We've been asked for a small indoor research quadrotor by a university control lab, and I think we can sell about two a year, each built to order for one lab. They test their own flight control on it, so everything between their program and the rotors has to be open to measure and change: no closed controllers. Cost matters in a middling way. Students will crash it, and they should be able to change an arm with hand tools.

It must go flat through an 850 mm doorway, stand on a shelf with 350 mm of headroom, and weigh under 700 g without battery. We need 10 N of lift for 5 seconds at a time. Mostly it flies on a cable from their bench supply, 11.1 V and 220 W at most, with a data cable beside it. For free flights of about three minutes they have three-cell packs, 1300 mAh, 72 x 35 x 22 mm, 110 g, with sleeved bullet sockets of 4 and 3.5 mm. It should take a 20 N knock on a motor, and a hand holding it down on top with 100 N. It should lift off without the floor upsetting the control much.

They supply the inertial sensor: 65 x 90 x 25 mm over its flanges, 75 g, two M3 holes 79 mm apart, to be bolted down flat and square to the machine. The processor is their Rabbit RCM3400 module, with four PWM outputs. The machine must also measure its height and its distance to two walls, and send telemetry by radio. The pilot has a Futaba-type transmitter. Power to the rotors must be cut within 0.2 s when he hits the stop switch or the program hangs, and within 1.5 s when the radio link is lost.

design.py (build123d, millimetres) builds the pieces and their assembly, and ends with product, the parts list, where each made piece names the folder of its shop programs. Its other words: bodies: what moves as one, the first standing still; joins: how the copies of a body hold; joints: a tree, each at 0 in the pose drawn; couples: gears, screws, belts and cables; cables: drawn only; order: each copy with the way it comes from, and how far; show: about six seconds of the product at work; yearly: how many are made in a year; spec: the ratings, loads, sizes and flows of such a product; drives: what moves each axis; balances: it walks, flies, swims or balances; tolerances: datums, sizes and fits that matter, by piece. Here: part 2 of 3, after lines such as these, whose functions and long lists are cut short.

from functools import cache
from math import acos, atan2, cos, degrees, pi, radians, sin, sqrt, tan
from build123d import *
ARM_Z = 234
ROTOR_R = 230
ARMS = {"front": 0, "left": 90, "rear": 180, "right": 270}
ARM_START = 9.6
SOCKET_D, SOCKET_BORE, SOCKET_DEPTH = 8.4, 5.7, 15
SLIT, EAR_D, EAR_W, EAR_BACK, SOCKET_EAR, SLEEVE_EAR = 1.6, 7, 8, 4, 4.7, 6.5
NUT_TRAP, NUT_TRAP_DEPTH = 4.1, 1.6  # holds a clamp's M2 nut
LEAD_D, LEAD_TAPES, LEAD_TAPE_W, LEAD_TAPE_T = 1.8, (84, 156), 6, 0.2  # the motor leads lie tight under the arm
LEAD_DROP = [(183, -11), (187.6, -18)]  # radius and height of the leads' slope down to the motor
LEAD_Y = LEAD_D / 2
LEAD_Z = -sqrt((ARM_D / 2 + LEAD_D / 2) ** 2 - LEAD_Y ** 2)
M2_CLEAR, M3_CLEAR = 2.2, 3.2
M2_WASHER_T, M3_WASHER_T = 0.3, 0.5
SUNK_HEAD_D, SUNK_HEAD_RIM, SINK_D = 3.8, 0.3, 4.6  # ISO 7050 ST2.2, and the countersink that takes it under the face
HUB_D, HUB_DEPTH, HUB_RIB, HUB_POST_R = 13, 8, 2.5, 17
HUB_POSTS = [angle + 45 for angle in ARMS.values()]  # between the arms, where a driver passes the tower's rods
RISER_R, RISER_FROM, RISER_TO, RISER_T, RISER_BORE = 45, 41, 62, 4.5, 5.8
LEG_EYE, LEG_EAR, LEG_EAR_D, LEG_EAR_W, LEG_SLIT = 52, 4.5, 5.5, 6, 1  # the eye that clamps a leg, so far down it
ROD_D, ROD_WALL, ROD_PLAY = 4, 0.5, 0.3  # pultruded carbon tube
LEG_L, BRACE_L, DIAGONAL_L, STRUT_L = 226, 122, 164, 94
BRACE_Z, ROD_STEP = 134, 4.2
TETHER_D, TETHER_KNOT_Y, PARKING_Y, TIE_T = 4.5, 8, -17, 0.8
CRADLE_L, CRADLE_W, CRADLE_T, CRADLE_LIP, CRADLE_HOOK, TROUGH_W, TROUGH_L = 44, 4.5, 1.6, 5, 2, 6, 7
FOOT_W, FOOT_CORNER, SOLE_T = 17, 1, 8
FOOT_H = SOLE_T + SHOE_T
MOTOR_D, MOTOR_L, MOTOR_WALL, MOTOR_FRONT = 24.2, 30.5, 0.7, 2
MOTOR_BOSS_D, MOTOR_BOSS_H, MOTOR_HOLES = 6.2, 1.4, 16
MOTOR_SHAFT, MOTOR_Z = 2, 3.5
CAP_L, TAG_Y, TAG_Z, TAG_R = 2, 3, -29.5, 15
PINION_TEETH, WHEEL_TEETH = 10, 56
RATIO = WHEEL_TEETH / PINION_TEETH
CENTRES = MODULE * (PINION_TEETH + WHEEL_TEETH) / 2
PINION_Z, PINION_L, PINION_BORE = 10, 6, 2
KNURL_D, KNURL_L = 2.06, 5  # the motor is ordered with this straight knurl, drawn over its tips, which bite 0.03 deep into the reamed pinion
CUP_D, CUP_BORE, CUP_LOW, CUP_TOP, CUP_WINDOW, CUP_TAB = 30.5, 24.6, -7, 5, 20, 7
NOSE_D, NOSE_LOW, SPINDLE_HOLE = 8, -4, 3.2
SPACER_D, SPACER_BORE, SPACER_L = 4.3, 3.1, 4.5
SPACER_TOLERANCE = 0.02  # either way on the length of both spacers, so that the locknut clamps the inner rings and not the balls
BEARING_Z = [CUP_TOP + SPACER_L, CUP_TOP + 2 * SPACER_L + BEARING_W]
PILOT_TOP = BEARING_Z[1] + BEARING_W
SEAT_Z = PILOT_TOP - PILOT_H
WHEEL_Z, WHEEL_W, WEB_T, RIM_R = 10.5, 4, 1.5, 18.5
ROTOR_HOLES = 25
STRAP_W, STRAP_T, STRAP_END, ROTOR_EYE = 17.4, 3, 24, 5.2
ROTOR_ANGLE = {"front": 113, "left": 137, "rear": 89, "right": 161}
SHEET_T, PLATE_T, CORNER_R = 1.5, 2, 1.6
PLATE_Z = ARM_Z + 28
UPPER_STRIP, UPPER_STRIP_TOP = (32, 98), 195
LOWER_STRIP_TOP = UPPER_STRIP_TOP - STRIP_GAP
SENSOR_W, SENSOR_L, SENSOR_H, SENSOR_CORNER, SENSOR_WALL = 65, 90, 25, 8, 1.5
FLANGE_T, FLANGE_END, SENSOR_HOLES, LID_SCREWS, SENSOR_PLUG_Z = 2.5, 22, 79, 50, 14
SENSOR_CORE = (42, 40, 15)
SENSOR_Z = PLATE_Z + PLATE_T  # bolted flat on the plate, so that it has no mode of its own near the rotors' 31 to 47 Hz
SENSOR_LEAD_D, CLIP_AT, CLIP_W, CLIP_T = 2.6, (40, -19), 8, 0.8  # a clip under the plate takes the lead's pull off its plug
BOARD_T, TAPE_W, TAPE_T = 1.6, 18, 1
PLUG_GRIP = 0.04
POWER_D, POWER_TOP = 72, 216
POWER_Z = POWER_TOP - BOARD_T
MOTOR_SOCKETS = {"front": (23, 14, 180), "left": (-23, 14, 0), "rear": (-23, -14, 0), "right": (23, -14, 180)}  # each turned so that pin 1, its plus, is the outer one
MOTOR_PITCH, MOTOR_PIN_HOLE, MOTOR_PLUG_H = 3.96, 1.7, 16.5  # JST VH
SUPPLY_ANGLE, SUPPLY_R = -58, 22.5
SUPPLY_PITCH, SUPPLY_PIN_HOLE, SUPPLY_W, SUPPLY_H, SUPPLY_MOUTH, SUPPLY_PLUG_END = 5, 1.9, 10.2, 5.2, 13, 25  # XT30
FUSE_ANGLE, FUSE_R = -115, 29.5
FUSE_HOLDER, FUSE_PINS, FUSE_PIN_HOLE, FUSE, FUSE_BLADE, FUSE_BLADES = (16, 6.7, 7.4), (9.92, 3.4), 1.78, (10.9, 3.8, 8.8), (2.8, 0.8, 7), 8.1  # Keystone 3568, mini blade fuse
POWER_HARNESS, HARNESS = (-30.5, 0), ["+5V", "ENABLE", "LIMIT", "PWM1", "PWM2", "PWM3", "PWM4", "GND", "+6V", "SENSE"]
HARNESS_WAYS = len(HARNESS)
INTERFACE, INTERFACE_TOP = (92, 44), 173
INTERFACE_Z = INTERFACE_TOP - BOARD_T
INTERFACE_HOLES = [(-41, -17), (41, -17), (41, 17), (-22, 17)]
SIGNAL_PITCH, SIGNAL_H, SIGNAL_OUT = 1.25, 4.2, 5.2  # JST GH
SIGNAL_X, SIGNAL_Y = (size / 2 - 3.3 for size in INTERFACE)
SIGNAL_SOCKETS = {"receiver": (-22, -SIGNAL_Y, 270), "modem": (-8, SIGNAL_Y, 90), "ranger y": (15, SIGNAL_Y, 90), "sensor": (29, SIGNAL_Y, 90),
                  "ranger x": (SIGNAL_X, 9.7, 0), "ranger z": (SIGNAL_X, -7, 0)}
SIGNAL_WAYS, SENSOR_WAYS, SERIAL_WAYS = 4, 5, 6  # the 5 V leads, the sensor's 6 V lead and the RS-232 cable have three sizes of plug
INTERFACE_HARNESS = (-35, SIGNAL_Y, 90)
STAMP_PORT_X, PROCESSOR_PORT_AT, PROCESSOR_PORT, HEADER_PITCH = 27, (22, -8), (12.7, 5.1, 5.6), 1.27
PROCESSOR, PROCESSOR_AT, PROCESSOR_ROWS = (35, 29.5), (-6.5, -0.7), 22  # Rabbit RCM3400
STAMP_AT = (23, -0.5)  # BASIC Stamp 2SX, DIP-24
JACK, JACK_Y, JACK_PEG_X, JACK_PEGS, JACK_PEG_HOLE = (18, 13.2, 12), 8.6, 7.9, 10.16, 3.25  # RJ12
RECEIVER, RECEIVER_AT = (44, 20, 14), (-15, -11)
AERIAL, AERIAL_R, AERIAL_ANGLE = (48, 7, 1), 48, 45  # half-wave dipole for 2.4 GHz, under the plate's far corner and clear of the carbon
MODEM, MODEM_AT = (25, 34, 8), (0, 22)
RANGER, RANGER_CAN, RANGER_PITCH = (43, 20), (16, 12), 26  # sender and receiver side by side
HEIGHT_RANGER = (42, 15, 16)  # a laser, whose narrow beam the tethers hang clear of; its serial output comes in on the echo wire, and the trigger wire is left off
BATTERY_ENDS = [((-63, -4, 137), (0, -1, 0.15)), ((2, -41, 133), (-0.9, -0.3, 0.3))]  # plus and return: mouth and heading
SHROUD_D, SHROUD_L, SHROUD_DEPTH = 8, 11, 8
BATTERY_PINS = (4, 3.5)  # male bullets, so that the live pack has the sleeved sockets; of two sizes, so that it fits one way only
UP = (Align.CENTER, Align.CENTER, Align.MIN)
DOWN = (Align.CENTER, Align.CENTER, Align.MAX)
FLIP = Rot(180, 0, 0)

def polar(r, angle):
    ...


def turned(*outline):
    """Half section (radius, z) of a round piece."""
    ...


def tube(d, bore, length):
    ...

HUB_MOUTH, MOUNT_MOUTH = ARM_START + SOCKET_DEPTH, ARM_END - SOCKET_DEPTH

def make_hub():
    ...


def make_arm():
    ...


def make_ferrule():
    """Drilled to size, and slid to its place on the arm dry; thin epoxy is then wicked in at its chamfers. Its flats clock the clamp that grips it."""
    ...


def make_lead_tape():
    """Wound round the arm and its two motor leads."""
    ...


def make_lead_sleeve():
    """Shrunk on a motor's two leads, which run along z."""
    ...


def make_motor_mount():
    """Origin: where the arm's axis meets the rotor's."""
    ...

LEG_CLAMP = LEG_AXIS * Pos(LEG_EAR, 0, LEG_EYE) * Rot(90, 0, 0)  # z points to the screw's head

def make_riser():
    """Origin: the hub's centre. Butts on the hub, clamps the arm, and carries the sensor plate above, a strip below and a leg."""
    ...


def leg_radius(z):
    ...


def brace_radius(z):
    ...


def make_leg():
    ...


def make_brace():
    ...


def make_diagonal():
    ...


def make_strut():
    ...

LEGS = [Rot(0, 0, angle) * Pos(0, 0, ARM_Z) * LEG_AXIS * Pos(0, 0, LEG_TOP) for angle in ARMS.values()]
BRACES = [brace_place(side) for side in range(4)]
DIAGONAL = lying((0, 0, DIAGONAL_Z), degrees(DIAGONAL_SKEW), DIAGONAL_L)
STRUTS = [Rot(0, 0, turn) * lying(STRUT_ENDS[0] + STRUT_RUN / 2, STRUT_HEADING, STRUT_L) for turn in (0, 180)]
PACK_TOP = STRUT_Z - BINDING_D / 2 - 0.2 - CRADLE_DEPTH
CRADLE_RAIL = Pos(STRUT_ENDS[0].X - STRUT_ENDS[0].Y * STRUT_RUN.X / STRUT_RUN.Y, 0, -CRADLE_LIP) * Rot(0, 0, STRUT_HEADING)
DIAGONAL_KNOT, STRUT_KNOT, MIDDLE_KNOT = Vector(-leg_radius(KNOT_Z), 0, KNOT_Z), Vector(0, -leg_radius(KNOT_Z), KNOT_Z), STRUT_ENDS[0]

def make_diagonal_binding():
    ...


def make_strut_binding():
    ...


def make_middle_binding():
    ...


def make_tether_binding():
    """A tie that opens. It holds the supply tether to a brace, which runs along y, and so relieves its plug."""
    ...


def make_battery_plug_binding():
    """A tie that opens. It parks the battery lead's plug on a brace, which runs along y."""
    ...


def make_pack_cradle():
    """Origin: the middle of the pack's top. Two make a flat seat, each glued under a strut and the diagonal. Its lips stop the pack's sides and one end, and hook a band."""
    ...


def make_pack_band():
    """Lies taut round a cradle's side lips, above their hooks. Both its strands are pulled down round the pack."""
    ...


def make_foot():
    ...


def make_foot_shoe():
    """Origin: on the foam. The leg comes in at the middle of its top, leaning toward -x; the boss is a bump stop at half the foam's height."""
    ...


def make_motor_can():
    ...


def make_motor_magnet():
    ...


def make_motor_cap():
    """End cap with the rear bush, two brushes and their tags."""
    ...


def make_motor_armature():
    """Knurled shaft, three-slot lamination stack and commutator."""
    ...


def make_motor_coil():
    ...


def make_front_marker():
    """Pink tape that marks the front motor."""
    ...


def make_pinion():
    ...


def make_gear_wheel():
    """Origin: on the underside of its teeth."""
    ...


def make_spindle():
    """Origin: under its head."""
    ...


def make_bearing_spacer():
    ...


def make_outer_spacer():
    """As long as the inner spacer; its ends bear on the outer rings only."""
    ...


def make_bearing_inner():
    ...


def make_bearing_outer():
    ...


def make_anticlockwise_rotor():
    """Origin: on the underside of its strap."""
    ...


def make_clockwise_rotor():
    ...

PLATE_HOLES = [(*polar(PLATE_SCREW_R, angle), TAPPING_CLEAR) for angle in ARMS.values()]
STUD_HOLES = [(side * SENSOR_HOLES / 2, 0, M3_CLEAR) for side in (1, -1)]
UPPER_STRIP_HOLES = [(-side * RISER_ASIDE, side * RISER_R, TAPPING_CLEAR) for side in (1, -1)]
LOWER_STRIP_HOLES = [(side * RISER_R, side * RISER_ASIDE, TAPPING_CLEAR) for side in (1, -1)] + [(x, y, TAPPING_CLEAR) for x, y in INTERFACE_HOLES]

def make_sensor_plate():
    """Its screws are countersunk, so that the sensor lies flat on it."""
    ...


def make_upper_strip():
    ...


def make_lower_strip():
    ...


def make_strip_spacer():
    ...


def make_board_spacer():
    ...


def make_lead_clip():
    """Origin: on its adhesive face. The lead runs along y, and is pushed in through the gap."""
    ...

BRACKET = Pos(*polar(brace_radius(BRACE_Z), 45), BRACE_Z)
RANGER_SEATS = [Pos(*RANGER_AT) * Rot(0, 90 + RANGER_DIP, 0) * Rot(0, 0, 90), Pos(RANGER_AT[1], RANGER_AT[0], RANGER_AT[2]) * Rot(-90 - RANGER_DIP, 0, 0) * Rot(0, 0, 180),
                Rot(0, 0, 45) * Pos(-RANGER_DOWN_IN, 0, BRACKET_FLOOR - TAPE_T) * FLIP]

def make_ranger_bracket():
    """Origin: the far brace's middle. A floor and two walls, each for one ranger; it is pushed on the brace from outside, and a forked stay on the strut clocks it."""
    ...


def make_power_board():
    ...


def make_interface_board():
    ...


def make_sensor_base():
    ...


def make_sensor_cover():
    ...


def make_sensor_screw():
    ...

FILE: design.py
def make_sensor_core():
    """Main board with its processor, and two upright gyro boards."""
    length, width, height = SENSOR_CORE
    with BuildPart() as core:
        with Locations((0, 0, FLANGE_T)):
            with GridLocations(length - 5, width - 5, 2, 2):
                Cylinder(2, 3, align=UP)
        with Locations((0, 0, FLANGE_T + 3)):
            Box(length, width, BOARD_T, align=UP)
            Box(12, 12, 4, align=UP)
            with Locations((length / 2 - 3, 0)):
                Box(4, 24, height - 3, align=UP)
            with Locations((0, width / 2 - 3)):
                Box(24, 4, height - 3, align=UP)
    return core.part


def make_sensor_socket():
    with BuildPart() as socket:
        revolve(turned((0, -8), (3.2, -8), (3.2, 0), (4, 0), (4, 1), (2.25, 1), (2.25, -3.4), (2.6, -3.75), (2.6, -5), (0, -5)))
    return socket.part


def make_sensor_plug():
    with BuildPart() as plug:
        revolve(turned((0, 6), (1.85, 6), (1.85, -5), (2.1, -5), (2.55, -4.1), (2.55, -3.8), (2.2, -3.45), (2.2, 1.2), (3.2, 1.2), (3.2, 9), (2.6, 9.5), (2.6, 13), (1.7, 17), (0, 17)))
        for angle in (0, 90):  # four sprung fingers latch in the socket's groove
            with Locations((0, 0, 1.2)):
                Box(8, 1.2, 7, rotation=(0, 0, angle), align=DOWN, mode=Mode.SUBTRACT)
    return plug.part


def make_motor_socket():
    with BuildPart() as socket:
        Box(7.9, 8.5, 3.2, align=UP)
        with Locations((0, 3.6, 0)):  # the wall that keys and latches the plug
            Box(5, 1.3, 9.4, align=UP)
        with GridLocations(MOTOR_PITCH, 0, 2, 1), Locations((0, 0, -3)):
            Box(1.1 + PLUG_GRIP, 1.1 + PLUG_GRIP, 13.9, align=UP)
    return socket.part


def make_motor_plug():
    with BuildPart() as plug:
        with Locations((0, -0.4, 3.2)):
            Box(7.9, 6.6, MOTOR_PLUG_H - 3.2, align=UP)
        with Locations((0, 3.5, 9.4)):
            Box(3.5, 1.5, 5, align=UP)
        with GridLocations(MOTOR_PITCH, 0, 2, 1):
            Box(1.1, 1.1, 11, align=UP, mode=Mode.SUBTRACT)
    return plug.part


ALONG = (Align.MIN, Align.CENTER, Align.MIN)


def signal_socket(ways):
    """Stands on its board, mouth toward +x."""
    width = SIGNAL_PITCH * (ways - 1) + 4.5
    with BuildPart() as socket:
        with Locations((-1.6, 0, 0)):
            Box(4.1, width, SIGNAL_H, align=ALONG)
        with Locations((-0.7, 0, 0.6)):
            Box(4, width - 2, 2.6, align=ALONG, mode=Mode.SUBTRACT)
            Box(4, 2, SIGNAL_H, align=ALONG, mode=Mode.SUBTRACT)
    return socket.part


def signal_plug(ways):
    width = SIGNAL_PITCH * (ways - 1) + 2.5
    with BuildPart() as plug:
        with Locations((-0.7, 0, 0.6)):
            Box(SIGNAL_OUT + 0.7, width + PLUG_GRIP, 2.6, align=ALONG)
            Box(SIGNAL_OUT, 1.9, SIGNAL_H - 0.6, align=ALONG)  # key and latch
    return plug.part


def make_supply_socket():
    """Origin between its pins, mouth toward +x. It is the male half, so that no live lead ends in bare pins."""
    with BuildPart() as socket:
        with Locations((4, 0, 0)):
            Box(SUPPLY_MOUTH - 4, SUPPLY_W, SUPPLY_H, align=ALONG)
        with Locations((7, 0, 0.6)):
            Box(7, 9, 4, align=ALONG, mode=Mode.SUBTRACT)
        with GridLocations(0, SUPPLY_PITCH, 1, 2):
            Cylinder(0.8, 6)
            with Locations((-0.9, 0, 1.8)):
                Box(5, 1.8, 1.6, align=ALONG)
    return socket.part


def make_supply_plug():
    with BuildPart() as plug:
        with Locations((SUPPLY_MOUTH, 0, 0)):
            Box(SUPPLY_PLUG_END - SUPPLY_MOUTH, SUPPLY_W, SUPPLY_H, align=ALONG)
        chamfer(plug.edges().filter_by(Axis.X).group_by(Axis.Y)[0], 1.4)  # the keyed side
        with Locations((7, 0, 0.6)):
            Box(7, 9 + PLUG_GRIP, 4, align=ALONG)
    return plug.part


def make_fuse_holder():
    with BuildPart() as holder:
        Box(*FUSE_HOLDER, align=UP)
        with GridLocations(*FUSE_PINS, 2, 2):
            Cylinder(0.75, 2.8, align=DOWN)
        with Locations((0, 0, FUSE_HOLDER[2])), GridLocations(FUSE_BLADES, 0, 2, 1):
            Box(FUSE_BLADE[0], FUSE_BLADE[1] - PLUG_GRIP, FUSE_BLADE[2], align=DOWN, mode=Mode.SUBTRACT)
    return holder.part


def make_fuse():
    """Origin: where its body meets the holder."""
    with BuildPart() as fuse:
        Box(*FUSE, align=UP)
        fillet(fuse.edges().group_by(Axis.Z)[-1], 0.6)
        with GridLocations(FUSE_BLADES, 0, 2, 1):
            Box(*FUSE_BLADE, align=DOWN)
    return fuse.part


def battery_pin(d):
    """A male bullet contact, sunk in a shroud that takes the sleeve of the pack's socket."""
    r, bore = SHROUD_D / 2, d / 2 + 1.2
    with BuildPart() as pin:
        revolve(turned((0, -SHROUD_L), (r - 1.5, -SHROUD_L), (r, -SHROUD_DEPTH - 0.5), (r, -0.3), (r - 0.3, 0), (bore, 0), (bore, -SHROUD_DEPTH), (d / 2, -SHROUD_DEPTH),
                       (d / 2, -2), (d / 2 - 0.5, -1.5), (0, -1.5)))
    return pin.part


def make_programming_socket():
    """Keyed box header, 2 x 5 pins, for the processor maker's programming cable."""
    length, width, height = PROCESSOR_PORT
    with BuildPart() as socket:
        Box(length, width, height, align=UP)
        with Locations((0, 0, height)):
            Box(length - 1.6, width - 1.6, height - 1.5, align=DOWN, mode=Mode.SUBTRACT)
            Box(2.4, width, height - 1.5, align=(Align.CENTER, Align.MIN, Align.MAX), mode=Mode.SUBTRACT)
        with GridLocations(HEADER_PITCH, HEADER_PITCH, 5, 2):
            Box(0.4, 0.4, height - 1, align=UP)
    return socket.part


def make_tether_jack():
    """Origin on its board under the mouth, which looks toward -x."""
    with BuildPart() as jack:
        Box(*JACK, align=ALONG)
        with Locations((0, 0, 2.7)):
            Box(11, 9.7, 6.6, align=ALONG, mode=Mode.SUBTRACT)
            Box(11, 3.4, 8.4, align=ALONG, mode=Mode.SUBTRACT)
        with Locations((JACK_PEG_X, 0, 0)), GridLocations(0, JACK_PEGS, 1, 2):
            Cylinder(1.5, 3, align=DOWN)
    return jack.part


BOOT = [(-1, 12, 12), (-14, 12, 14), (-27, 11, 14), (-36, 8, 9), (-45, 5, 5)]  # x, width, height
BOOT_GROOVES, BOOT_GROOVE_W, BOOT_CORE = (-33, -36, -39), 1, 5  # leave ribs that let the boot's tail bend
TETHER_SLEEVE_D, TETHER_SLEEVE_L = 4.6, 10


def make_tether_plug():
    with BuildPart() as plug:
        for x, width, height in BOOT:
            with BuildSketch(Plane.YZ.offset(x)):
                with Locations((0, JACK[2] / 2)):
                    RectangleRounded(width, height, 2)
        loft(ruled=True)
        for x in BOOT_GROOVES:
            with BuildSketch(Plane.YZ.offset(x)), Locations((0, JACK[2] / 2)):
                Circle(JACK[2])
                Circle(BOOT_CORE / 2, mode=Mode.SUBTRACT)
                Rectangle(1.5, 2 * JACK[2], mode=Mode.SUBTRACT)
            extrude(amount=BOOT_GROOVE_W, mode=Mode.SUBTRACT)
        with Locations((-2, 0, 2.7)):
            Box(13, 9.7 + PLUG_GRIP, 6.6, align=ALONG)
            Box(13, 3.2, 8.2, align=ALONG)
    return plug.part


def make_tether_sleeve():
    """Shrunk on the three cores where they leave the boot."""
    with BuildPart() as sleeve:
        Cylinder(TETHER_SLEEVE_D / 2, TETHER_SLEEVE_L, align=UP)
        chamfer(sleeve.edges().group_by(Axis.Z)[-1], 0.8)
    return sleeve.part


def make_processor_module():
    with BuildPart() as module:
        with GridLocations(0, PROCESSOR_ROWS, 1, 2):
            Box(21.6, 3.4, 5.5, align=UP)
        with Locations((0, 0, 5.5)):
            Box(*PROCESSOR, 1.2, align=UP)
            with Locations((-6, 0)):
                Box(16, 16, 2.8, align=UP)
            with Locations((11, 0)):
                Box(8, 14, 2.4, align=UP)
    return module.part


def make_ranger_controller():
    with BuildPart() as module:
        with GridLocations(15.24, 0, 2, 1):
            Box(2.5, 30.5, 4, align=UP)
        with Locations((0, 0, 4)):
            Box(16, 30.5, 1.2, align=UP)
            Box(7.5, 10, 3.2, align=UP)
    return module.part


def make_receiver():
    with BuildPart() as case:
        Box(*RECEIVER, align=UP)
        fillet(case.edges().filter_by(Axis.Z), 1.5)
        with Locations((-8, RECEIVER[1] / 2, RECEIVER[2] / 2 + 1)):
            Box(4.5, 2, 8, mode=Mode.SUBTRACT)
    return case.part


def make_receiver_button():
    """Pairs the receiver with its own transmitter."""
    with BuildPart() as button:
        with BuildSketch(Plane.XZ.offset(1 - RECEIVER[1] / 2)):
            with Locations((-8, RECEIVER[2] / 2 + 1)):
                SlotOverall(8, 4.5, rotation=90)
        extrude(amount=-2.5)
    return button.part


def make_aerial():
    """Origin: on its adhesive face."""
    with BuildPart() as aerial:
        Box(*AERIAL, align=UP)
        fillet(aerial.edges().filter_by(Axis.Z), 1)
    return aerial.part


def make_modem():
    with BuildPart() as modem:
        Box(*MODEM[:2], BOARD_T, align=UP)
        Box(MODEM[0] - 3, MODEM[1] - 10, MODEM[2], align=UP)
    return modem.part


def make_ranger():
    d, height = RANGER_CAN
    with BuildPart() as ranger:
        Box(*RANGER, BOARD_T, align=UP)
        with Locations((0, 0, BOARD_T + height)), GridLocations(RANGER_PITCH, 0, 2, 1):
            Cylinder(d / 2, height, align=DOWN)
            Cylinder(d / 2 - 1.2, 1.5, align=DOWN, mode=Mode.SUBTRACT)
    return ranger.part


def make_height_ranger():
    """Sends and receives through two windows in its far face."""
    with BuildPart() as ranger:
        Box(*HEIGHT_RANGER, align=UP)
        with Locations((0, 0, HEIGHT_RANGER[2])), GridLocations(20, 0, 2, 1):
            Cylinder(5, 1, align=DOWN, mode=Mode.SUBTRACT)
    return ranger.part


def make_foam_tape():
    with BuildPart() as tape:
        Box(TAPE_W, TAPE_W, TAPE_T, align=UP)
    return tape.part


# ---- Standard fasteners ----

def pan_screw(d, length, head_d, head_h, point=0.3):
    with BuildPart() as screw:
        revolve(turned((0, head_h), (head_d / 2, head_h), (head_d / 2, 0), (d / 2, 0), (d / 2, point - length), (max(d / 2 - point, 0.2), -length), (0, -length)))
        fillet(screw.edges().filter_by(GeomType.CIRCLE).group_by(Axis.Z)[-1], head_h / 2)
        with Locations((0, 0, head_h)):
            for angle in (0, 90):
                Box(d, d / 4, head_h / 2, rotation=(0, 0, angle), align=DOWN, mode=Mode.SUBTRACT)
    return screw.part


def m2_screw(length):
    return pan_screw(2, length, 4, 1.6)


def m3_screw(length):
    return pan_screw(3, length, 5.6, 2.4)


def m3_hexagon_screw(length):
    with BuildPart() as screw:
        with BuildSketch():
            RegularPolygon(5.5 / 2, 6, major_radius=False)
        extrude(amount=2)
        Cylinder(1.5, length, align=DOWN)
        chamfer(screw.edges().group_by(Axis.Z)[0], 0.3)
    return screw.part


def tapping_screw(length):
    return pan_screw(2.2, length, 4.2, 1.8, 1.8)


def sunk_tapping_screw(length):
    """Origin: the top of its head."""
    r, head = 1.1, SUNK_HEAD_D / 2
    with BuildPart() as screw:
        revolve(turned((0, 0), (head, 0), (head, -SUNK_HEAD_RIM), (r, r - head - SUNK_HEAD_RIM), (r, 1.8 - length), (0.2, -length), (0, -length)))
        for angle in (0, 90):
            Box(2, 0.5, 0.8, rotation=(0, 0, angle), align=DOWN, mode=Mode.SUBTRACT)
    return screw.part


def nut(d, flats, height, collar=0):
    with BuildPart() as part:
        with BuildSketch():
            RegularPolygon(flats / 2, 6, major_radius=False)
        extrude(amount=height)
        if collar:
            Cylinder(flats / 2 - 0.15, height + collar, align=UP)
        Hole(d / 2)
    return part.part


# ---- Places ----

def on_arm(name, r=0, z=0):
    return Rot(0, 0, ARMS[name]) * Pos(r, 0, ARM_Z + z)


def on_spindle(name, z):
    return on_arm(name, ROTOR_R, z)


def on_rotor(name, z):
    return on_spindle(name, z) * Rot(0, 0, ROTOR_ANGLE[name] - ARMS[name])


def on_motor(name):
    return on_arm(name, ROTOR_R - CENTRES, MOTOR_Z)


def on_armature(name):
    """Turned so that the pinion's teeth fall in the wheel's gaps."""
    return on_motor(name) * Rot(0, 0, 180 / PINION_TEETH - RATIO * (ROTOR_ANGLE[name] - ARMS[name]))


def on_interface(x, y, heading=0):
    return Pos(x, y, INTERFACE_TOP) * Rot(0, 0, heading)


CLAMPS = [*[on_arm(name, HUB_MOUTH - EAR_BACK, SOCKET_EAR) * Rot(90, 0, 0) for name in ARMS],  # hub, motor mounts, risers; z points to the screw's head
          *[on_arm(name, r) * Pos(0, -SLEEVE_EAR, 0) for r in (ROTOR_R + MOUNT_MOUTH + EAR_BACK, RISER_TO - EAR_BACK) for name in ARMS]]
LEG_CLAMPS = [on_arm(name) * LEG_CLAMP for name in ARMS]
DROP_TOP, DROP_END = (Vector(r, 0, z) for r, z in LEAD_DROP)
LEAD_SLEEVES = [on_arm(name) * Plane((DROP_TOP + DROP_END) / 2, x_dir=(0, 1, 0), z_dir=DROP_END - DROP_TOP).location for name in ("left", "right")]
CRADLES = [Pos(0, 0, PACK_TOP) * Rot(0, 0, turn) for turn in (0, 180)]
FEET = [Rot(0, 0, angle) * Pos(leg_radius(FOOT_H), 0, 0) for angle in ARMS.values()]
FUSE_PLACE = Rot(0, 0, FUSE_ANGLE) * Pos(FUSE_R, 0, POWER_TOP) * Rot(0, 0, 90)
MOTOR_PLUGS = {name: Pos(x, y, POWER_TOP) * Rot(0, 0, turn) for name, (x, y, turn) in MOTOR_SOCKETS.items()}
SIGNAL_PLUGS = {name: on_interface(*place) for name, place in SIGNAL_SOCKETS.items()}
FIVE_VOLT_PLUGS = [place for name, place in SIGNAL_PLUGS.items() if name != "sensor"]
HARNESS_PLUGS = [Pos(*POWER_HARNESS, POWER_TOP) * Pos(SIGNAL_H / 2, 0, 1.6) * Rot(0, -90, 0), on_interface(*INTERFACE_HARNESS)]
SUPPLY = Rot(0, 0, SUPPLY_ANGLE) * Pos(SUPPLY_R, 0, POWER_Z) * FLIP
TETHER = Pos(-INTERFACE[0] / 2, JACK_Y, INTERFACE_Z) * FLIP
SENSOR = Pos(0, 0, SENSOR_Z)
SENSOR_PLUG = SENSOR * Pos(0, -SENSOR_W / 2, SENSOR_PLUG_Z) * Rot(90, 0, 0)
STUDS = [Pos(x, y, 0) for x, y, _ in STUD_HOLES]
SUNK_Z = SENSOR_Z - (SINK_D - SUNK_HEAD_D) / 2 + SUNK_HEAD_RIM
CLIP = Pos(*CLIP_AT, PLATE_Z) * FLIP
AERIAL_PLACE = Rot(0, 0, AERIAL_ANGLE) * Pos(AERIAL_R, 0, PLATE_Z) * FLIP
TETHER_SLEEVE = TETHER * Pos(BOOT[-1][0], 0, JACK[2] / 2) * Rot(0, -90, 0)
STAMP_PORT = Pos(STAMP_PORT_X, -SIGNAL_Y, INTERFACE_Z) * Rot(0, 0, -90) * FLIP
RECEIVER_PLACE = Pos(*RECEIVER_AT, INTERFACE_Z - TAPE_T) * FLIP
RANGERS = [BRACKET * seat for seat in RANGER_SEATS]
BATTERY_PLACES = [Plane(mouth, z_dir=way).location for mouth, way in BATTERY_ENDS]
TAPES = [*[place * Pos(0, 0, -TAPE_T) for place in (*RANGERS, RECEIVER_PLACE)], Pos(*MODEM_AT, UPPER_STRIP_TOP)]
TETHER_KNOT, PARKING = (Rot(0, 0, -45) * Pos(brace_radius(BRACE_Z - ROD_STEP), y, BRACE_Z - ROD_STEP) for y in (TETHER_KNOT_Y, PARKING_Y))
BATTERY_PLUG = PARKING * Rot(0, 0, 90) * Pos(-(SUPPLY_MOUTH + SUPPLY_PLUG_END) / 2, 0, ROD_D / 2)

if __name__ == "__main__":
    arm, riser, mount, leg, brace, strut, foot = make_arm(), make_riser(), make_motor_mount(), make_leg(), make_brace(), make_strut(), make_foot()
    diagonal_binding, strut_binding, middle_binding = make_diagonal_binding(), make_strut_binding(), make_middle_binding()
    can, magnet, cap, armature, coil = make_motor_can(), make_motor_magnet(), make_motor_cap(), make_motor_armature(), make_motor_coil()
    pinion, wheel, spindle, spacer, inner, outer = make_pinion(), make_gear_wheel(), make_spindle(), make_bearing_spacer(), make_bearing_inner(), make_bearing_outer()
    anticlockwise, clockwise = make_anticlockwise_rotor(), make_clockwise_rotor()
    strip_spacer, board_spacer, ranger, tape = make_strip_spacer(), make_board_spacer(), make_ranger(), make_foam_tape()
    ferrule, lead_tape, lead_sleeve, shoe, outer_spacer = make_ferrule(), make_lead_tape(), make_lead_sleeve(), make_foot_shoe(), make_outer_spacer()
    cradle, band = make_pack_cradle(), make_pack_band()
    motor_socket, motor_plug, sensor_screw = make_motor_socket(), make_motor_plug(), make_sensor_screw()
    socket_4, plug_4, harness_socket, harness_plug = signal_socket(SIGNAL_WAYS), signal_plug(SIGNAL_WAYS), signal_socket(HARNESS_WAYS), signal_plug(HARNESS_WAYS)
    motor_screw, clamp_screw, rotor_screw, stud = m2_screw(4), m2_screw(10), m3_screw(10), m3_hexagon_screw(20)
    short_screw, long_screw, sunk_screw = tapping_screw(9.5), tapping_screw(13), sunk_tapping_screw(9.5)
    m2_nut, leg_nut, nylon_nut, locknut = nut(2, 4, 1.6, 0.6), nut(2, 4, 1.6), nut(3, 5.5, 2.4), nut(3, 5.5, 2.4, 1.6)
    m2_washer, m3_washer = tube(5, M2_CLEAR, M2_WASHER_T), tube(7, M3_CLEAR, M3_WASHER_T)
    assembly = Compound(children=[
        Pos(0, 0, ARM_Z) * make_hub(),  # Hub-1
        *[on_arm(n, ARM_START) * Rot(0, 90, 0) * arm for n in ARMS],  # Arm
        *[on_arm(n, r) * Rot(0, 90, 0) * ferrule for n in ARMS for r in (RISER_TO - SOCKET_DEPTH, ROTOR_R + MOUNT_MOUTH)],  # Ferrule
        *[on_arm(n, r) * lead_tape for n in ARMS for r in LEAD_TAPES],  # Lead tape
        *[place * lead_sleeve for place in LEAD_SLEEVES],  # Lead sleeve
        *[on_arm(n) * riser for n in ARMS],  # Riser
        *[on_spindle(n, 0) * mount for n in ARMS],  # Motor mount
        *[place * Pos(0, 0, EAR_W / 2) * clamp_screw for place in CLAMPS],  # Clamp screw
        *[place * FLIP * Pos(0, 0, EAR_W / 2 - NUT_TRAP_DEPTH) * m2_nut for place in CLAMPS],  # Clamp nut
        *[place * leg for place in LEGS],  # Leg
        *[place * Pos(0, 0, LEG_EAR_W / 2) * clamp_screw for place in LEG_CLAMPS],  # Leg screw
        *[place * FLIP * Pos(0, 0, LEG_EAR_W / 2) * leg_nut for place in LEG_CLAMPS],  # Leg nut
        *[place * brace for place in BRACES],  # Brace
        DIAGONAL * make_diagonal(),  # Diagonal-1
        *[place * strut for place in STRUTS],  # Strut
        *[Rot(0, 0, turn) * Pos(DIAGONAL_KNOT) * diagonal_binding for turn in (0, 180)],  # Diagonal binding
        *[Rot(0, 0, turn) * Pos(STRUT_KNOT) * strut_binding for turn in (0, 180)],  # Strut binding
        *[Rot(0, 0, turn) * Pos(MIDDLE_KNOT) * middle_binding for turn in (0, 180)],  # Middle binding
        TETHER_KNOT * make_tether_binding(),  # Tether binding-1
        PARKING * make_battery_plug_binding(),  # Battery plug binding-1
        *[place * cradle for place in CRADLES],  # Pack cradle
        *[place * CRADLE_RAIL * Pos(0, 0, CRADLE_T) * band for place in CRADLES],  # Pack band
        *[place * foot for place in FEET],  # Foot
        *[place * Pos(0, 0, SOLE_T) * shoe for place in FEET],  # Foot shoe
        *[on_motor(n) * can for n in ARMS],  # Motor can
        *[on_motor(n) * Rot(0, 0, turn) * magnet for n in ARMS for turn in (0, 180)],  # Motor magnet
        *[on_motor(n) * cap for n in ARMS],  # Motor cap
        *[on_armature(n) * armature for n in ARMS],  # Motor armature
        *[on_armature(n) * Rot(0, 0, turn) * coil for n in ARMS for turn in (0, 120, 240)],  # Motor coil
        on_motor("front") * make_front_marker(),  # Front marker-1
        *[on_arm(n, ROTOR_R - CENTRES, CUP_TOP) * Pos(0, side * MOTOR_HOLES / 2, 0) * m2_washer for n in ARMS for side in (-1, 1)],  # Motor washer
        *[on_arm(n, ROTOR_R - CENTRES, CUP_TOP + M2_WASHER_T) * Pos(0, side * MOTOR_HOLES / 2, 0) * motor_screw for n in ARMS for side in (-1, 1)],  # Motor screw
        *[on_armature(n) * Pos(0, 0, PINION_Z - MOTOR_Z) * pinion for n in ARMS],  # Pinion
        *[on_rotor(n, WHEEL_Z) * wheel for n in ARMS],  # Gear wheel
        *[on_spindle(n, PILOT_TOP) * spindle for n in ARMS],  # Spindle
        *[on_spindle(n, z - SPACER_L) * spacer for n in ARMS for z in BEARING_Z],  # Bearing spacer
        *[on_spindle(n, BEARING_Z[1] - SPACER_L) * outer_spacer for n in ARMS],  # Outer spacer
        *[on_spindle(n, z) * inner for n in ARMS for z in BEARING_Z],  # Bearing inner ring
        *[on_spindle(n, z) * outer for n in ARMS for z in BEARING_Z],  # Bearing outer ring
        *[on_spindle(n, z - M3_WASHER_T) * m3_washer for z in (NOSE_LOW, CUP_TOP) for n in ARMS],  # Spindle washer
        *[on_spindle(n, NOSE_LOW - M3_WASHER_T) * FLIP * locknut for n in ARMS],  # Spindle nut
        *[on_rotor(n, SEAT_Z) * anticlockwise for n in ("front", "rear")],  # Anticlockwise rotor
        *[on_rotor(n, SEAT_Z) * clockwise for n in ("left", "right")],  # Clockwise rotor
        *[on_rotor(n, SEAT_Z + STRAP_T) * Pos(side * ROTOR_HOLES / 2, 0, 0) * rotor_screw for n in ARMS for side in (-1, 1)],  # Rotor screw
        Pos(0, 0, PLATE_Z) * make_sensor_plate(),  # Sensor plate-1
        *[Pos(x, y, SUNK_Z) * sunk_screw for x, y, _ in PLATE_HOLES],  # Plate screw
        *[place * Pos(0, 0, PLATE_Z) * FLIP * stud for place in STUDS],  # Sensor stud
        *[place * Pos(0, 0, SENSOR_Z + FLANGE_T) * m3_washer for place in STUDS],  # Sensor washer

        *[place * Pos(0, 0, SENSOR_Z + FLANGE_T + M3_WASHER_T) * nylon_nut for place in STUDS],  # Sensor nut
        CLIP * make_lead_clip(),  # Lead clip-1
        SENSOR * make_sensor_base(),  # Sensor base-1
        SENSOR * make_sensor_cover(),  # Sensor cover-1
        SENSOR * make_sensor_core(),  # Sensor core-1
        *[SENSOR * Pos(0, 0, SENSOR_H) * place * sensor_screw for place in GridLocations(LID_SCREWS, LID_SCREWS, 2, 2)],  # Sensor screw
        SENSOR_PLUG * make_sensor_socket(),  # Sensor socket-1
        SENSOR_PLUG * make_sensor_plug(),  # Sensor plug-1
        Pos(0, 0, POWER_Z) * make_power_board(),  # Power board-1
        *[Pos(*polar(HUB_POST_R, a), POWER_Z) * FLIP * short_screw for a in HUB_POSTS],  # Power board screw
        *[place * motor_socket for place in MOTOR_PLUGS.values()],  # Motor socket
        *[place * motor_plug for place in MOTOR_PLUGS.values()],  # Motor plug
        SUPPLY * make_supply_socket(),  # Supply socket-1
        SUPPLY * make_supply_plug(),  # Supply plug-1
        FUSE_PLACE * make_fuse_holder(),  # Fuse holder-1
        FUSE_PLACE * Pos(0, 0, FUSE_HOLDER[2]) * make_fuse(),  # Fuse-1
        BATTERY_PLUG * make_supply_plug(),  # Battery plug-1
        BATTERY_PLACES[0] * battery_pin(BATTERY_PINS[0]),  # Battery pin-1
        BATTERY_PLACES[1] * battery_pin(BATTERY_PINS[1]),  # Battery return pin-1
        *[place * harness_socket for place in HARNESS_PLUGS],  # Harness socket
        *[place * harness_plug for place in HARNESS_PLUGS],  # Harness plug
        Pos(0, 0, UPPER_STRIP_TOP - SHEET_T) * make_upper_strip(),  # Upper strip-1
        *[Pos(x, y, UPPER_STRIP_TOP - SHEET_T) * FLIP * short_screw for x, y, _ in UPPER_STRIP_HOLES],  # Upper strip screw
        Pos(0, 0, LOWER_STRIP_TOP - SHEET_T) * make_lower_strip(),  # Lower strip-1
        *[Pos(x, y, LOWER_STRIP_TOP) * strip_spacer for x, y, _ in LOWER_STRIP_HOLES[:2]],  # Strip spacer
        *[Pos(x, y, LOWER_STRIP_TOP - SHEET_T) * FLIP * long_screw for x, y, _ in LOWER_STRIP_HOLES[:2]],  # Lower strip screw
        Pos(0, 0, INTERFACE_Z) * make_interface_board(),  # Interface board-1
        *[on_interface(x, y) * board_spacer for x, y in INTERFACE_HOLES],  # Board spacer
        *[Pos(x, y) * end * short_screw for end in (Pos(0, 0, LOWER_STRIP_TOP), Pos(0, 0, INTERFACE_Z) * FLIP) for x, y in INTERFACE_HOLES],  # Board screw
        on_interface(*PROCESSOR_AT) * make_processor_module(),  # Processor module-1
        on_interface(*STAMP_AT) * make_ranger_controller(),  # Ranger controller-1
        *[place * socket_4 for place in FIVE_VOLT_PLUGS],  # Signal socket
        SIGNAL_PLUGS["sensor"] * signal_socket(SENSOR_WAYS),  # Sensor lead socket-1
        STAMP_PORT * signal_socket(SERIAL_WAYS),  # Serial socket-1
        Pos(*PROCESSOR_PORT_AT, INTERFACE_Z) * FLIP * make_programming_socket(),  # Programming socket-1
        *[place * plug_4 for place in FIVE_VOLT_PLUGS],  # Signal plug
        SIGNAL_PLUGS["sensor"] * signal_plug(SENSOR_WAYS),  # Sensor lead plug-1
        TETHER * make_tether_jack(),  # Tether jack-1
        TETHER * make_tether_plug(),  # Tether plug-1
        TETHER_SLEEVE * make_tether_sleeve(),  # Tether sleeve-1
        RECEIVER_PLACE * make_receiver(),  # Receiver-1
        RECEIVER_PLACE * make_receiver_button(),  # Receiver button-1
        AERIAL_PLACE * make_aerial(),  # Aerial-1
        Pos(*MODEM_AT, UPPER_STRIP_TOP + TAPE_T) * make_modem(),  # Modem-1
        *[place * tape for place in TAPES],  # Foam tape
        BRACKET * make_ranger_bracket(),  # Ranger bracket-1
        *[place * ranger for place in RANGERS[:2]],  # Ranger
        RANGERS[2] * make_height_ranger(),  # Height ranger-1
    ])


# ---- Cables ----

def point(place, x=0, y=0, z=0):
    return (place * Pos(x, y, z)).position


def heading(place, x=0, y=0, z=0):
    return point(place, x, y, z) - place.position


def cable(d, finish, stations):
    return {"d": d, "finish": finish, "through": [["frame", [round(c, 2) for c in p], [round(c, 3) for c in way.normalized()]] for p, way in stations]}


def hanging(points, start, end):
    """Stations of a lead that hangs in a smooth curve, from its first heading to its last."""
    points = [Vector(p) for p in points]
    ways = [(b - a).normalized() + (c - b).normalized() for a, b, c in zip(points, points[1:], points[2:])]
    return list(zip(points, [Vector(start), *ways, Vector(end)]))


def dressed(corners, radius):
    """Stations of a lead that is laid straight and bent round each corner."""
    corners = [Vector(p) for p in corners]
    stations = [(corners[0], corners[1] - corners[0])]
    for a, b, c in zip(corners, corners[1:], corners[2:]):
        before, after = (b - a).normalized(), (c - b).normalized()
        reach = radius * tan(acos(before.dot(after)) / 2)
        stations += [(b - before * reach, before), (b + after * reach, after)]
    return stations + [(corners[-1], corners[-1] - corners[-2])]


def motor_lead(name, side):
    """From its plug past the riser, along the underside of the arm and down to the motor's tag. Plug, leads and motor come off as one."""
    plug, arm, tag = MOTOR_PLUGS[name], on_arm(name), ROTOR_R - CENTRES - TAG_R
    pins = sorted((point(arm.inverse() * plug, s * MOTOR_PITCH / 2, -0.4, MOTOR_PLUG_H) for s in (-1, 1)), key=lambda p: p.Y - p.X)
    top, y = pins[side > 0], LEAD_Y * side
    corners = [top, (top.X, top.Y, 9 + 1.7 * side), (42, 11 + 1.1 * side, 5 + 0.5 * side), (54, 9.5 + 1.1 * side, LEAD_Z), (64, 8.5 + 1.1 * side, LEAD_Z - 0.5), (75, y, LEAD_Z), (164, y, LEAD_Z), (172, y, -8),
               *[(r, TAG_Y * side, z) for r, z in LEAD_DROP], (tag, TAG_Y * side, MOTOR_Z + TAG_Z + 0.25)]
    return dressed([point(arm, *corner) for corner in corners], 3 * LEAD_D)


def plug_end(place, y=0):
    return point(place, SIGNAL_OUT, y, 1.9)


def signal_lead(name, d, finish, points, start):
    plug = SIGNAL_PLUGS[name]
    return cable(d, finish, hanging([*points, plug_end(plug)], start, heading(plug, -1)))


def receiver_wire(k):
    x = SIGNAL_PITCH * (k - 1.5)
    return hanging([point(RECEIVER_PLACE, 6 + x, RECEIVER[1] / 2, 7), (x - 12, -30, 165), (x - 19, -32, 173), plug_end(SIGNAL_PLUGS["receiver"], x)], (0, -1, 0), (0, 1, 0))


HARNESS_COLOURS = ["#d8434a", "#e8d070", "#d8434a", "#e88a5a", "#58a050", "#e8d070", "#e88a5a", "#58a050", "#e8d070", "#d8434a"]
HARNESS_OUTER = [(-41, -19, 225), (-59, -21, 222), (-76, -1, 220), (-80, 22, 220), (-64, 43, 226), (-44, 49, 230), (-31, 48, 215), (-37, 42, 188)]
HARNESS_INNER = [(-38, -7, 226), (-57, -10, 224), (-68, 1, 223), (-70, 19, 222), (-58, 31, 226), (-42, 34, 230), (-28, 36, 215), (-30, 37, 188)]


def harness_wire(k):
    y, share = SIGNAL_PITCH * (k - (HARNESS_WAYS - 1) / 2), k / (HARNESS_WAYS - 1)
    loop = [Vector(a) + (Vector(b) - Vector(a)) * share + Vector(0, 0, 0.8 * (-1) ** k) for a, b in zip(HARNESS_OUTER, HARNESS_INNER)]
    return hanging([plug_end(HARNESS_PLUGS[0], y), *loop, plug_end(HARNESS_PLUGS[1], -y)], (0, 0, 1), (0, -1, 0))


DATA_TETHER = [point(TETHER_SLEEVE, 0, 0, TETHER_SLEEVE_L), (-115, 13, 154), (-127, 25, 127), (-140, 40, 96), (-155, 49, 58), (-171, 58, 26), (-201, 66, 4.5),
               (-222, 71, 2.8), (-248, 78, 2.6), (-328, 97, 2.6)]
TWIST_R, TWIST_LAY = 0.8, 36


def twisted_core(k):
    """One of three cores laid round the tether's line."""
    line = Edge.make_spline([Vector(p) for p in DATA_TETHER], tangents=[Vector(-1, 0, 0), Vector(-1, 0.25, 0).normalized()], scale=False)
    count, points = round(4 * line.length / TWIST_LAY), []
    for i in range(count + 1):
        way = line.tangent_at(i / count)
        across = way.cross(Vector(0, 1, 0)).normalized()
        u, v = polar(TWIST_R, 90 * i + 120 * k)
        points.append(line.position_at(i / count) + across * u + way.cross(across) * v)
    return hanging(points, line.tangent_at(0), line.tangent_at(1))


def supply_end(place, y=0):
    return point(place, SUPPLY_PLUG_END, y, SUPPLY_H / 2)


def battery_lead(k, colour, points):
    """One wire from each cup of the battery plug to its pin."""
    ends = supply_end(BATTERY_PLUG, SUPPLY_PITCH * (0.5 - k)), point(BATTERY_PLACES[k], 0, 0, -SHROUD_L)
    return cable(2.4, colour, hanging([ends[0], *points, ends[1]], heading(BATTERY_PLUG, 1), heading(BATTERY_PLACES[k], 0, 0, 1)))


# The aerial's screened lead climbs beside a leg, passes under that arm and crosses over the hub to the dipole's middle.
AERIAL_LEAD = [point(RECEIVER_PLACE, -13, RECEIVER[1] / 2, 11), (-26, -28, 155), (-19, -34, 154), (-9, -39, 162), (-5, -48, 178), (-4.5, -52, 192), (-4.2, -50, 207), (-3, -42, 221),
               (4, -33, 226), (10, -25, 238), (11, -12, 251), (12, 6, 257), *[point(AERIAL_PLACE, x, 0, AERIAL[2] + z) for x, z in ((-16, 1.5), (0, 0.6))]]
SENSOR_LEAD = [point(SENSOR_PLUG, 0, 0, 17), (4, -60, 267), (9, -62, 247), (20, -68, 230), (39, -59, 239), (43, -43, 252), (40.5, -31, 258.7),
               *[point(CLIP, 0, y, CLIP_T + SENSOR_LEAD_D / 2) for y in (CLIP_W / 2, 0, -CLIP_W / 2)], (40, -7, 258.3), (39, 6, 252), (37, 22, 238), (32, 33, 213), (29, 37, 188)]
SUPPLY_TETHER = [supply_end(SUPPLY), (33, -55, 195), (39, -49, 170), *[point(TETHER_KNOT, ROD_D / 2 + TETHER_D / 2 + 0.1, 0, z) for z in (12, 4, -4, -12)],
                 (47, -42, 92), (42, -43, 64), (35, -39, 36), (15, -39, 11), (-13, -45, 3), (-45, -55, 2.6), (-81, -57, 2.6), (-115, -51, 2.6), (-165, -33, 2.6), (-188, -24, 2.6)]

# Rails and what they feed:
#   11.1 V, 7 A hovering, 20 A for seconds, at the power board's only inlet. It takes either the grey tether's plug (2 x 1.5 mm2, ETFE, from a bench supply limited to 20 A) or the
#     battery lead's plug (1.5 mm2), never both; the other lead is dead. For free flight the tether is untied, and a fused pack of three cells is banded into the cradles.
#     Then a 20 A blade fuse, from which the motor rail and the logic rails branch.
#   Motor rail: the high-side MOSFET Q5, on only while the stop latch is set; a surge diode, the red lamp, and three polymer capacitors that bear 9.8 A of ripple (5 A hovering).
#     Front, left, rear, right motor: gate drivers U1 and U4, low-side MOSFETs Q1 to Q4, sockets J2 to J5, two 0.5 mm2 leads under each arm. A shunt and a comparator of U5 chop
#     each at 5.2 A, in a start or with a blocked rotor too. U6 averages each shunt over 22 s: past 3.3 A it lowers that limit to 3.6 A until the load has eased,
#     so full throttle lasts 11 to 22 s. The line LIMIT tells the processor, which eases the thrust and lands, or stops all four if it lasts 2 s under half throttle (a blocked rotor).
#   Logic rails, through a 0.5 A resettable fuse and the main switch SW1:
#     6 V, 0.1 A: regulator U3 on the power board. Inertial sensor (65 mA, RS-232 on port C), through the harness, the interface board and the purple lead.
#     5 V, 1 A, of which 0.44 is used: converter U2 on the power board. The comparators' reference, modem (port E), ranger controller (port D), three rangers, and the receiver,
#       whose one signal wire carries all six channels as a train of pulses to the timer capture input PG1.
#     3.3 V, 0.2 A: regulator on the interface board. Processor module with its four PWM outputs, RS-232 driver, stop latch, twisted data tether (port A).
#   Stop, from outside the rotors' reach: the transmitter's stop switch (0.1 s), or switching it off (1 s, whatever the processor does; a shorter fade is flown through, sinking).
#     A processor that hangs stops them in 0.1 s too. Each clears the stop latch, which blocks the gate drivers and opens Q5. Returning pulses don't set it again:
#     only the pilot's arming gesture does, with the throttle shut. SW1 and the plugs are handled with the red lamp out. No brakes, no encoders.
# Like plugs have like supply pins. Pin 1 is plus on all four motor sockets; the clockwise pair is reversed at the motors, where its plus lead goes to the other tag.
#   The five 4-way sockets have 5 V on pin 1 and ground on pin 2. The sensor's 6 V lead has 5 ways, and the ranger controller's RS-232 port 6.
# Wires suit their contacts: 1.8 over the insulation in JST VH, 1 in JST GH, 0.95 in RJ12.
cables = [
    *[cable(LEAD_D, "black plastic", motor_lead(name, side)) for name in ARMS for side in (-1, 1)],
    *[cable(1, colour + " plastic", harness_wire(k)) for k, colour in enumerate(HARNESS_COLOURS)],
    signal_lead("sensor", SENSOR_LEAD_D, "#cdbfe6 plastic", SENSOR_LEAD, (0, -1, 0)),
    *[cable(1, colour, receiver_wire(k)) for k, colour in enumerate(("red plastic", "black plastic", "white plastic"))],
    signal_lead("modem", 2.2, "grey plastic", [(MODEM_AT[0] - MODEM[0] / 2 + 1.5, MODEM_AT[1] + 6, UPPER_STRIP_TOP + TAPE_T + 5), (-21, 30, 194), (-12, 34, 180)], (-1, 0, 0)),
    signal_lead("ranger x", 2.2, "grey plastic", [point(RANGERS[0], 0, RANGER[1] / 2, BOARD_T / 2), (62, 25, 169), (58, 13, 174)], heading(RANGERS[0], 0, 1)),
    signal_lead("ranger y", 2.2, "grey plastic", [point(RANGERS[1], 0, RANGER[1] / 2, BOARD_T / 2), (28, 57, 170), (17, 39, 175)], heading(RANGERS[1], 0, 1)),
    signal_lead("ranger z", 2.2, "grey plastic", [point(RANGERS[2], -17, HEIGHT_RANGER[1] / 2, BOARD_T / 2), (42, 10, 133), (54, -1, 150), (60, -6, 168)], heading(RANGERS[2], 0, 1)),
    cable(1.2, "#b8b8d0 plastic", hanging(AERIAL_LEAD, (0, -1, -0.3), heading(AERIAL_PLACE, 1, 0, -0.1))),
    *[cable(0.95, colour, twisted_core(k)) for k, colour in enumerate(("#d8434a plastic", "white plastic", "#58a050 plastic"))],
    cable(TETHER_D, "#9a9a9c plastic", hanging(SUPPLY_TETHER, heading(SUPPLY, 1), (-1, 0.35, 0))),
    battery_lead(0, "red plastic", [(38, -41, 143), (50, -56, 146), (42, -58, 152), (26, -38, 141), (16, -16, 139), (2, 12, 143), (-24, 36, 146), (-54, 41, 145), (-75, 29, 139)]),
    battery_lead(1, "black plastic", [(48, -44, 139), (59, -55, 130), (46, -60, 111), (27, -46, 117)]),
]

# ---- Bodies, joins and order ----

def copies(piece, count, k=0):
    """The k-th set of so many copies."""
    return [f"{piece}-{k * count + i + 1}" for i in range(count)]


def put(names, way=(0, 0, 1), travel=30):
    return {"put": [names] if isinstance(names, str) else names, "from": [round(c, 4) for c in Vector(way).normalized()], "travel": travel}


def each(names, way=(0, 0, 1), travel=30):
    return [put(name, way, travel) for name in names]


def bearing(k):
    return [f"Bearing inner ring-{k}", f"Bearing outer ring-{k}"]


def clamp_steps(k):
    return [put(f"Clamp screw-{k + 1}", heading(CLAMPS[k], 0, 0, 1), 14), put(f"Clamp nut-{k + 1}", heading(CLAMPS[k], 0, 0, -1), 6)]


BELOW = (0, 0, -1)
ROTORS = ["Anticlockwise rotor-1", "Clockwise rotor-1", "Anticlockwise rotor-2", "Clockwise rotor-2"]
OUTWARD = [heading(on_arm(name), 1) for name in ARMS]
SENSOR_PARTS = ["Sensor base-1", "Sensor cover-1", "Sensor core-1", "Sensor socket-1", *copies("Sensor screw", 4)]
BINDINGS = {"Diagonal binding-1": ["Leg-3", "Brace-1", "Brace-4", "Diagonal-1"], "Diagonal binding-2": ["Leg-1", "Brace-3", "Brace-2", "Diagonal-1"],
            "Strut binding-1": ["Leg-4", "Brace-1", "Brace-2", "Strut-1"], "Strut binding-2": ["Leg-2", "Brace-3", "Brace-4", "Strut-2"],
            "Middle binding-1": ["Diagonal-1", "Strut-1"], "Middle binding-2": ["Diagonal-1", "Strut-2"]}
TIES = {"Tether binding-1": ["Brace-2"], "Battery plug binding-1": ["Brace-2", "Battery plug-1"]}
RANGER_NAMES = [*copies("Ranger", 2), "Height ranger-1"]
TAPED = [*[(ranger, "Ranger bracket-1") for ranger in RANGER_NAMES], ("Receiver-1", "Interface board-1"), ("Modem-1", "Upper strip-1")]
POWER_SOCKETS = [*copies("Motor socket", 4), "Harness socket-1", "Fuse holder-1"]
INTERFACE_PARTS = ["Processor module-1", "Ranger controller-1", "Harness socket-2", *copies("Signal socket", 5), "Sensor lead socket-1"]
INTERFACE_PORTS = ["Tether jack-1", "Serial socket-1", "Programming socket-1"]


def arm_steps(k):
    """The ferrules are glued with a flat of each on one surface plate; after that any arm fits any place."""
    arm = [{"put": [f"Arm-{k + 1}"]}, put(f"Ferrule-{2 * k + 1}", -OUTWARD[k], RISER_TO), put(f"Ferrule-{2 * k + 2}", OUTWARD[k], 20)]
    return [put(f"Riser-{k + 1}", OUTWARD[k], 10), {"group": f"arm {k + 1}", "steps": arm}, put(f"@arm {k + 1}", OUTWARD[k], RISER_TO), *clamp_steps(k)]


def drive_steps(k):
    n = k + 1
    motor = [{"put": [f"Motor can-{n}", f"Motor cap-{n}", f"Motor armature-{n}", *copies("Motor magnet", 2, k), *copies("Motor coil", 3, k)]}, put(f"Pinion-{n}", travel=10)]
    wheel = [{"put": [f"Gear wheel-{n}"]}, put(bearing(2 * k + 1), travel=15), *each([f"Outer spacer-{n}", f"Bearing spacer-{2 * n}"], travel=12), put(bearing(2 * n), travel=8)]
    return [{"group": f"drive {n}", "steps": [
        {"put": [f"Motor mount-{n}"]}, {"group": f"motor {n}", "steps": motor}, put(f"@motor {n}", BELOW), put(copies("Motor washer", 2, k), travel=14), put(copies("Motor screw", 2, k), travel=16),
        put(f"Spindle washer-{n + 4}", travel=15), put(f"Bearing spacer-{2 * k + 1}", travel=15), {"group": f"wheel {n}", "steps": wheel}, put(f"@wheel {n}", travel=15), put(f"Spindle-{n}", travel=35),
        put(f"Spindle washer-{n}", BELOW, 10), put(f"Spindle nut-{n}", BELOW, 10)]},
        put(f"@drive {n}", OUTWARD[k], 20), *clamp_steps(4 + k)]


def in_place(names, how="wound"):
    return [{"put": [name], "in_place": how} for name in names]


RANGER_STEPS = [{"put": ["Ranger bracket-1"]}, *[put(piece, heading(place, 0, 0, 1), 15) for k, place in enumerate(RANGERS) for piece in (f"Foam tape-{k + 1}", RANGER_NAMES[k])]]

order = [
    {"put": ["Hub-1"]},
    *[step for k in range(4) for step in arm_steps(k)],
    {"group": "power", "steps": [{"put": ["Power board-1"]}, put(POWER_SOCKETS, travel=10), put("Supply socket-1", BELOW, 10)]},
    put("@power", BELOW, 40), put(copies("Power board screw", 4), BELOW, 10),
    {"group": "upper deck", "steps": [{"put": ["Upper strip-1"]}, put("Foam tape-5", travel=5), put("Modem-1", travel=5)]},
    put("@upper deck", BELOW), put(copies("Upper strip screw", 2), BELOW, 10),
    {"group": "lower deck", "steps": [{"put": ["Lower strip-1"]}, put(copies("Board spacer", 4), BELOW, 5), put(copies("Board screw", 4), travel=10), put(copies("Strip spacer", 2), travel=5)]},
    put("@lower deck", BELOW), put(copies("Lower strip screw", 2), BELOW, 16),
    # The risers' clamps are drawn tight once plate and strips have squared them.
    {"group": "top", "steps": [{"put": ["Sensor plate-1"]}, put(copies("Sensor stud", 2), BELOW), put(["Lead clip-1", "Aerial-1"], BELOW, 5)]},
    put("@top"), put(copies("Plate screw", 4), travel=10), *[step for k in range(8, 12) for step in clamp_steps(k)],
    {"group": "interface", "steps": [{"put": ["Interface board-1"]}, put(INTERFACE_PARTS, travel=10), put(INTERFACE_PORTS, BELOW, 10)]},
    put("@interface", BELOW), put(copies("Board screw", 4, 1), BELOW, 16),
    put("Foam tape-4", BELOW, 5), put(["Receiver-1", "Receiver button-1"], BELOW, 10),
    *[put(f"Signal plug-{k + 1}", heading(place, 1), 6) for k, place in enumerate(FIVE_VOLT_PLUGS)], put("Sensor lead plug-1", heading(SIGNAL_PLUGS["sensor"], 1), 6),
    put("Harness plug-2", (0, 1, 0), 6), put("Harness plug-1", travel=4),
    # The tower is bound in a jig that stays in the shop: a block between the legs, with a groove at its height for each of the seven bare rods.
    *[put(f"Leg-{k + 1}", heading(place, 0, 0, 1), LEG_EYE) for k, place in enumerate(LEGS)],
    *[put(f"Leg {piece}-{k + 1}", heading(place, 0, 0, side), 12) for k, place in enumerate(LEG_CLAMPS) for piece, side in (("screw", 1), ("nut", -1))],
    *[put(f"Brace-{side + 1}", (*polar(1, 225 + 90 * side), 0), 20) for side in (1, 3, 0, 2)],
    put("Diagonal-1", heading(DIAGONAL, 0, 0, 1), DIAGONAL_L), *[put(f"Strut-{k + 1}", heading(place, 0, 0, 1), STRUT_L) for k, place in enumerate(STRUTS)],
    *in_place(BINDINGS), put(copies("Pack cradle", 2), BELOW, 15), *in_place(copies("Pack band", 2), "opened"),
    {"group": "rangers", "steps": RANGER_STEPS}, put("@rangers", (1, 1, 0), 70),
    *[step for k, place in enumerate(LEGS) for step in (put(f"Foot shoe-{k + 1}", heading(place, 0, 0, 1), 10), put(f"Foot-{k + 1}", BELOW, 10))],
    *[step for k in range(4) for step in drive_steps(k)],
    *each(copies("Motor plug", 4), travel=10), *in_place(["Front marker-1", *copies("Lead tape", 8)]), *in_place(copies("Lead sleeve", 2), "threaded"), put("Fuse-1", travel=9),
    # A spanner holds each stud's head under the plate, from the side.
    put(SENSOR_PARTS), *[put(copies(piece, 2), travel=22) for piece in ("Sensor washer", "Sensor nut")],
    put("Sensor plug-1", (0, -1, 0), 10), put("Supply plug-1", heading(SUPPLY, 1), 10), put("Tether plug-1", (-1, 0, 0), 14), put("Tether sleeve-1", (-1, 0, 0), 5),
    put("Battery plug-1", (1, -1, 0.5), 30), *in_place(TIES),
    put("Battery pin-1", (0, -1, 0.45), 80), put("Battery return pin-1", (0.6, -1, 1), 80),
    # Each rotor has been balanced on its pilot seat.
    put(ROTORS, travel=15), put(copies("Rotor screw", 8), travel=12),
]

# The motor and rotor screws and the nylon nuts are set with a threadlocker that plastics bear, which is no piece
joins = [
    *[join for n in range(1, 5) for join in (
        [f"Arm-{n}", "Hub-1", "clamp"], [f"Ferrule-{2 * n - 1}", f"Riser-{n}", "clamp"], [f"Ferrule-{2 * n}", f"Motor mount-{n}", "clamp"],
        *[[part, f"Arm-{n}", "glue"] for piece in ("Ferrule", "Lead tape") for part in copies(piece, 2, n - 1)],
        [f"Leg-{n}", f"Riser-{n}", "glue"], [f"Foot shoe-{n}", f"Leg-{n}", "glue"], [f"Foot-{n}", f"Foot shoe-{n}", "glue"],
        [f"Pinion-{n}", f"Motor armature-{n}", "press"], [f"Bearing outer ring-{2 * n - 1}", f"Gear wheel-{n}", "press"], [f"Bearing outer ring-{2 * n}", f"Gear wheel-{n}", "press"],
        [f"Motor plug-{n}", f"Motor socket-{n}", "press"])],
    *[[knot, rod, "tie"] for knot, rods in (BINDINGS | TIES).items() for rod in rods],
    *[[part, "Power board-1", "solder"] for part in (*POWER_SOCKETS, "Supply socket-1")],
    *[[part, "Interface board-1", "solder"] for part in (*INTERFACE_PARTS, *INTERFACE_PORTS)],
    *[[f"{kind} plug-{n + 1}", f"{kind} socket-{n + 1}", "press"] for kind, count in (("Signal", 5), ("Sensor lead", 1), ("Harness", 2), ("Supply", 1)) for n in range(count)],
    ["Sensor plug-1", "Sensor socket-1", "snap"], ["Tether plug-1", "Tether jack-1", "press"], ["Front marker-1", "Motor can-1", "glue"],
    ["Fuse-1", "Fuse holder-1", "press"], ["Ranger bracket-1", "Brace-3", "glue"], ["Ranger bracket-1", "Strut-2", "glue"],
    ["Lead clip-1", "Sensor plate-1", "glue"], ["Aerial-1", "Sensor plate-1", "glue"], ["Tether sleeve-1", "Tether plug-1", "glue"],
    *[join for n in (1, 2) for join in ([f"Pack cradle-{n}", f"Strut-{n}", "glue"], [f"Pack cradle-{n}", "Diagonal-1", "glue"], [f"Pack band-{n}", f"Pack cradle-{n}", "tie"])],
    *[[f"Foam tape-{k + 1}", part, "glue"] for k, pair in enumerate(TAPED) for part in pair],
]

MOTOR = f"brushed DC motor 280 size, 12 V, 0.67 ohm, 4.3 mN m/A, 5 A peak, shaft {MOTOR_SHAFT} with a straight knurl {KNURL_D} x {KNURL_L}"
IMU = "inertial sensor MicroStrain 3DM-GX1, 5.2 to 12 V, 65 mA"
RADIO = "radio control receiver 2.4 GHz for Futaba transmitters, with aerial socket, 6 channels on one PPM sum-signal output, no pulses without link, 5 V"
THREAD = "polyester binding thread, set with epoxy"
CARBON_DENSITY = 0.00155  # g/mm3
LAMINATE = {"material": "phenolic laminate", "finish": "#c4b840 plastic"}
BLACK_NYLON, WHITE_NYLON = {"material": "PA12", "finish": "black plastic"}, {"material": "PA12", "finish": "white plastic"}
MOTOR_THREADS = [{"male": False, "d": 2, "pitch": 0.4, "from": [0, y, 0], "to": [0, y, -MOTOR_FRONT]} for y in (-MOTOR_HOLES / 2, MOTOR_HOLES / 2)]


def made(name, **words):
    return name, {"folder": name.lower().replace(" ", "_"), **words}


def bought(name, what, finish=None, grams=None, **words):
    return name, {"bought": what, **({"finish": finish} if finish else {}), **({"grams": grams} if grams else {}), **words}


def carbon(name, d, wall, length):
    grams = round(pi * (d - wall) * wall * length * CARBON_DENSITY, 1)
    return bought(name, f"pultruded carbon fibre tube {d:g} x {d - 2 * wall:g}, sold cut to {length}", "black plastic", grams, material="carbon fibre")


def spacer_length(d, bore, guide):
    """The far end face of a spacer, held to the near one. guide: the diameter that centres it."""
    r = (d + bore) / 4
    return {"datums": [[0, r, 0], [0, guide / 2, SPACER_L / 2]], "features": [{"at": [0, r, SPACER_L], "place": SPACER_TOLERANCE}]}


def spin(turns):
    """Turns of the front, left, rear and right rotor."""
    return {f"{name} rotor": 360 * n for name, n in zip(ARMS, turns)}


product = {
    "name": "Laboratory quadrotor with geared brushed motors",
    "yearly": 2,
    "pieces": dict([
        made("Hub", **BLACK_NYLON), made("Riser", **BLACK_NYLON), made("Motor mount", **BLACK_NYLON), made("Ranger bracket", **BLACK_NYLON),
        made("Ferrule", **BLACK_NYLON), made("Foot shoe", **BLACK_NYLON), made("Pack cradle", **BLACK_NYLON),
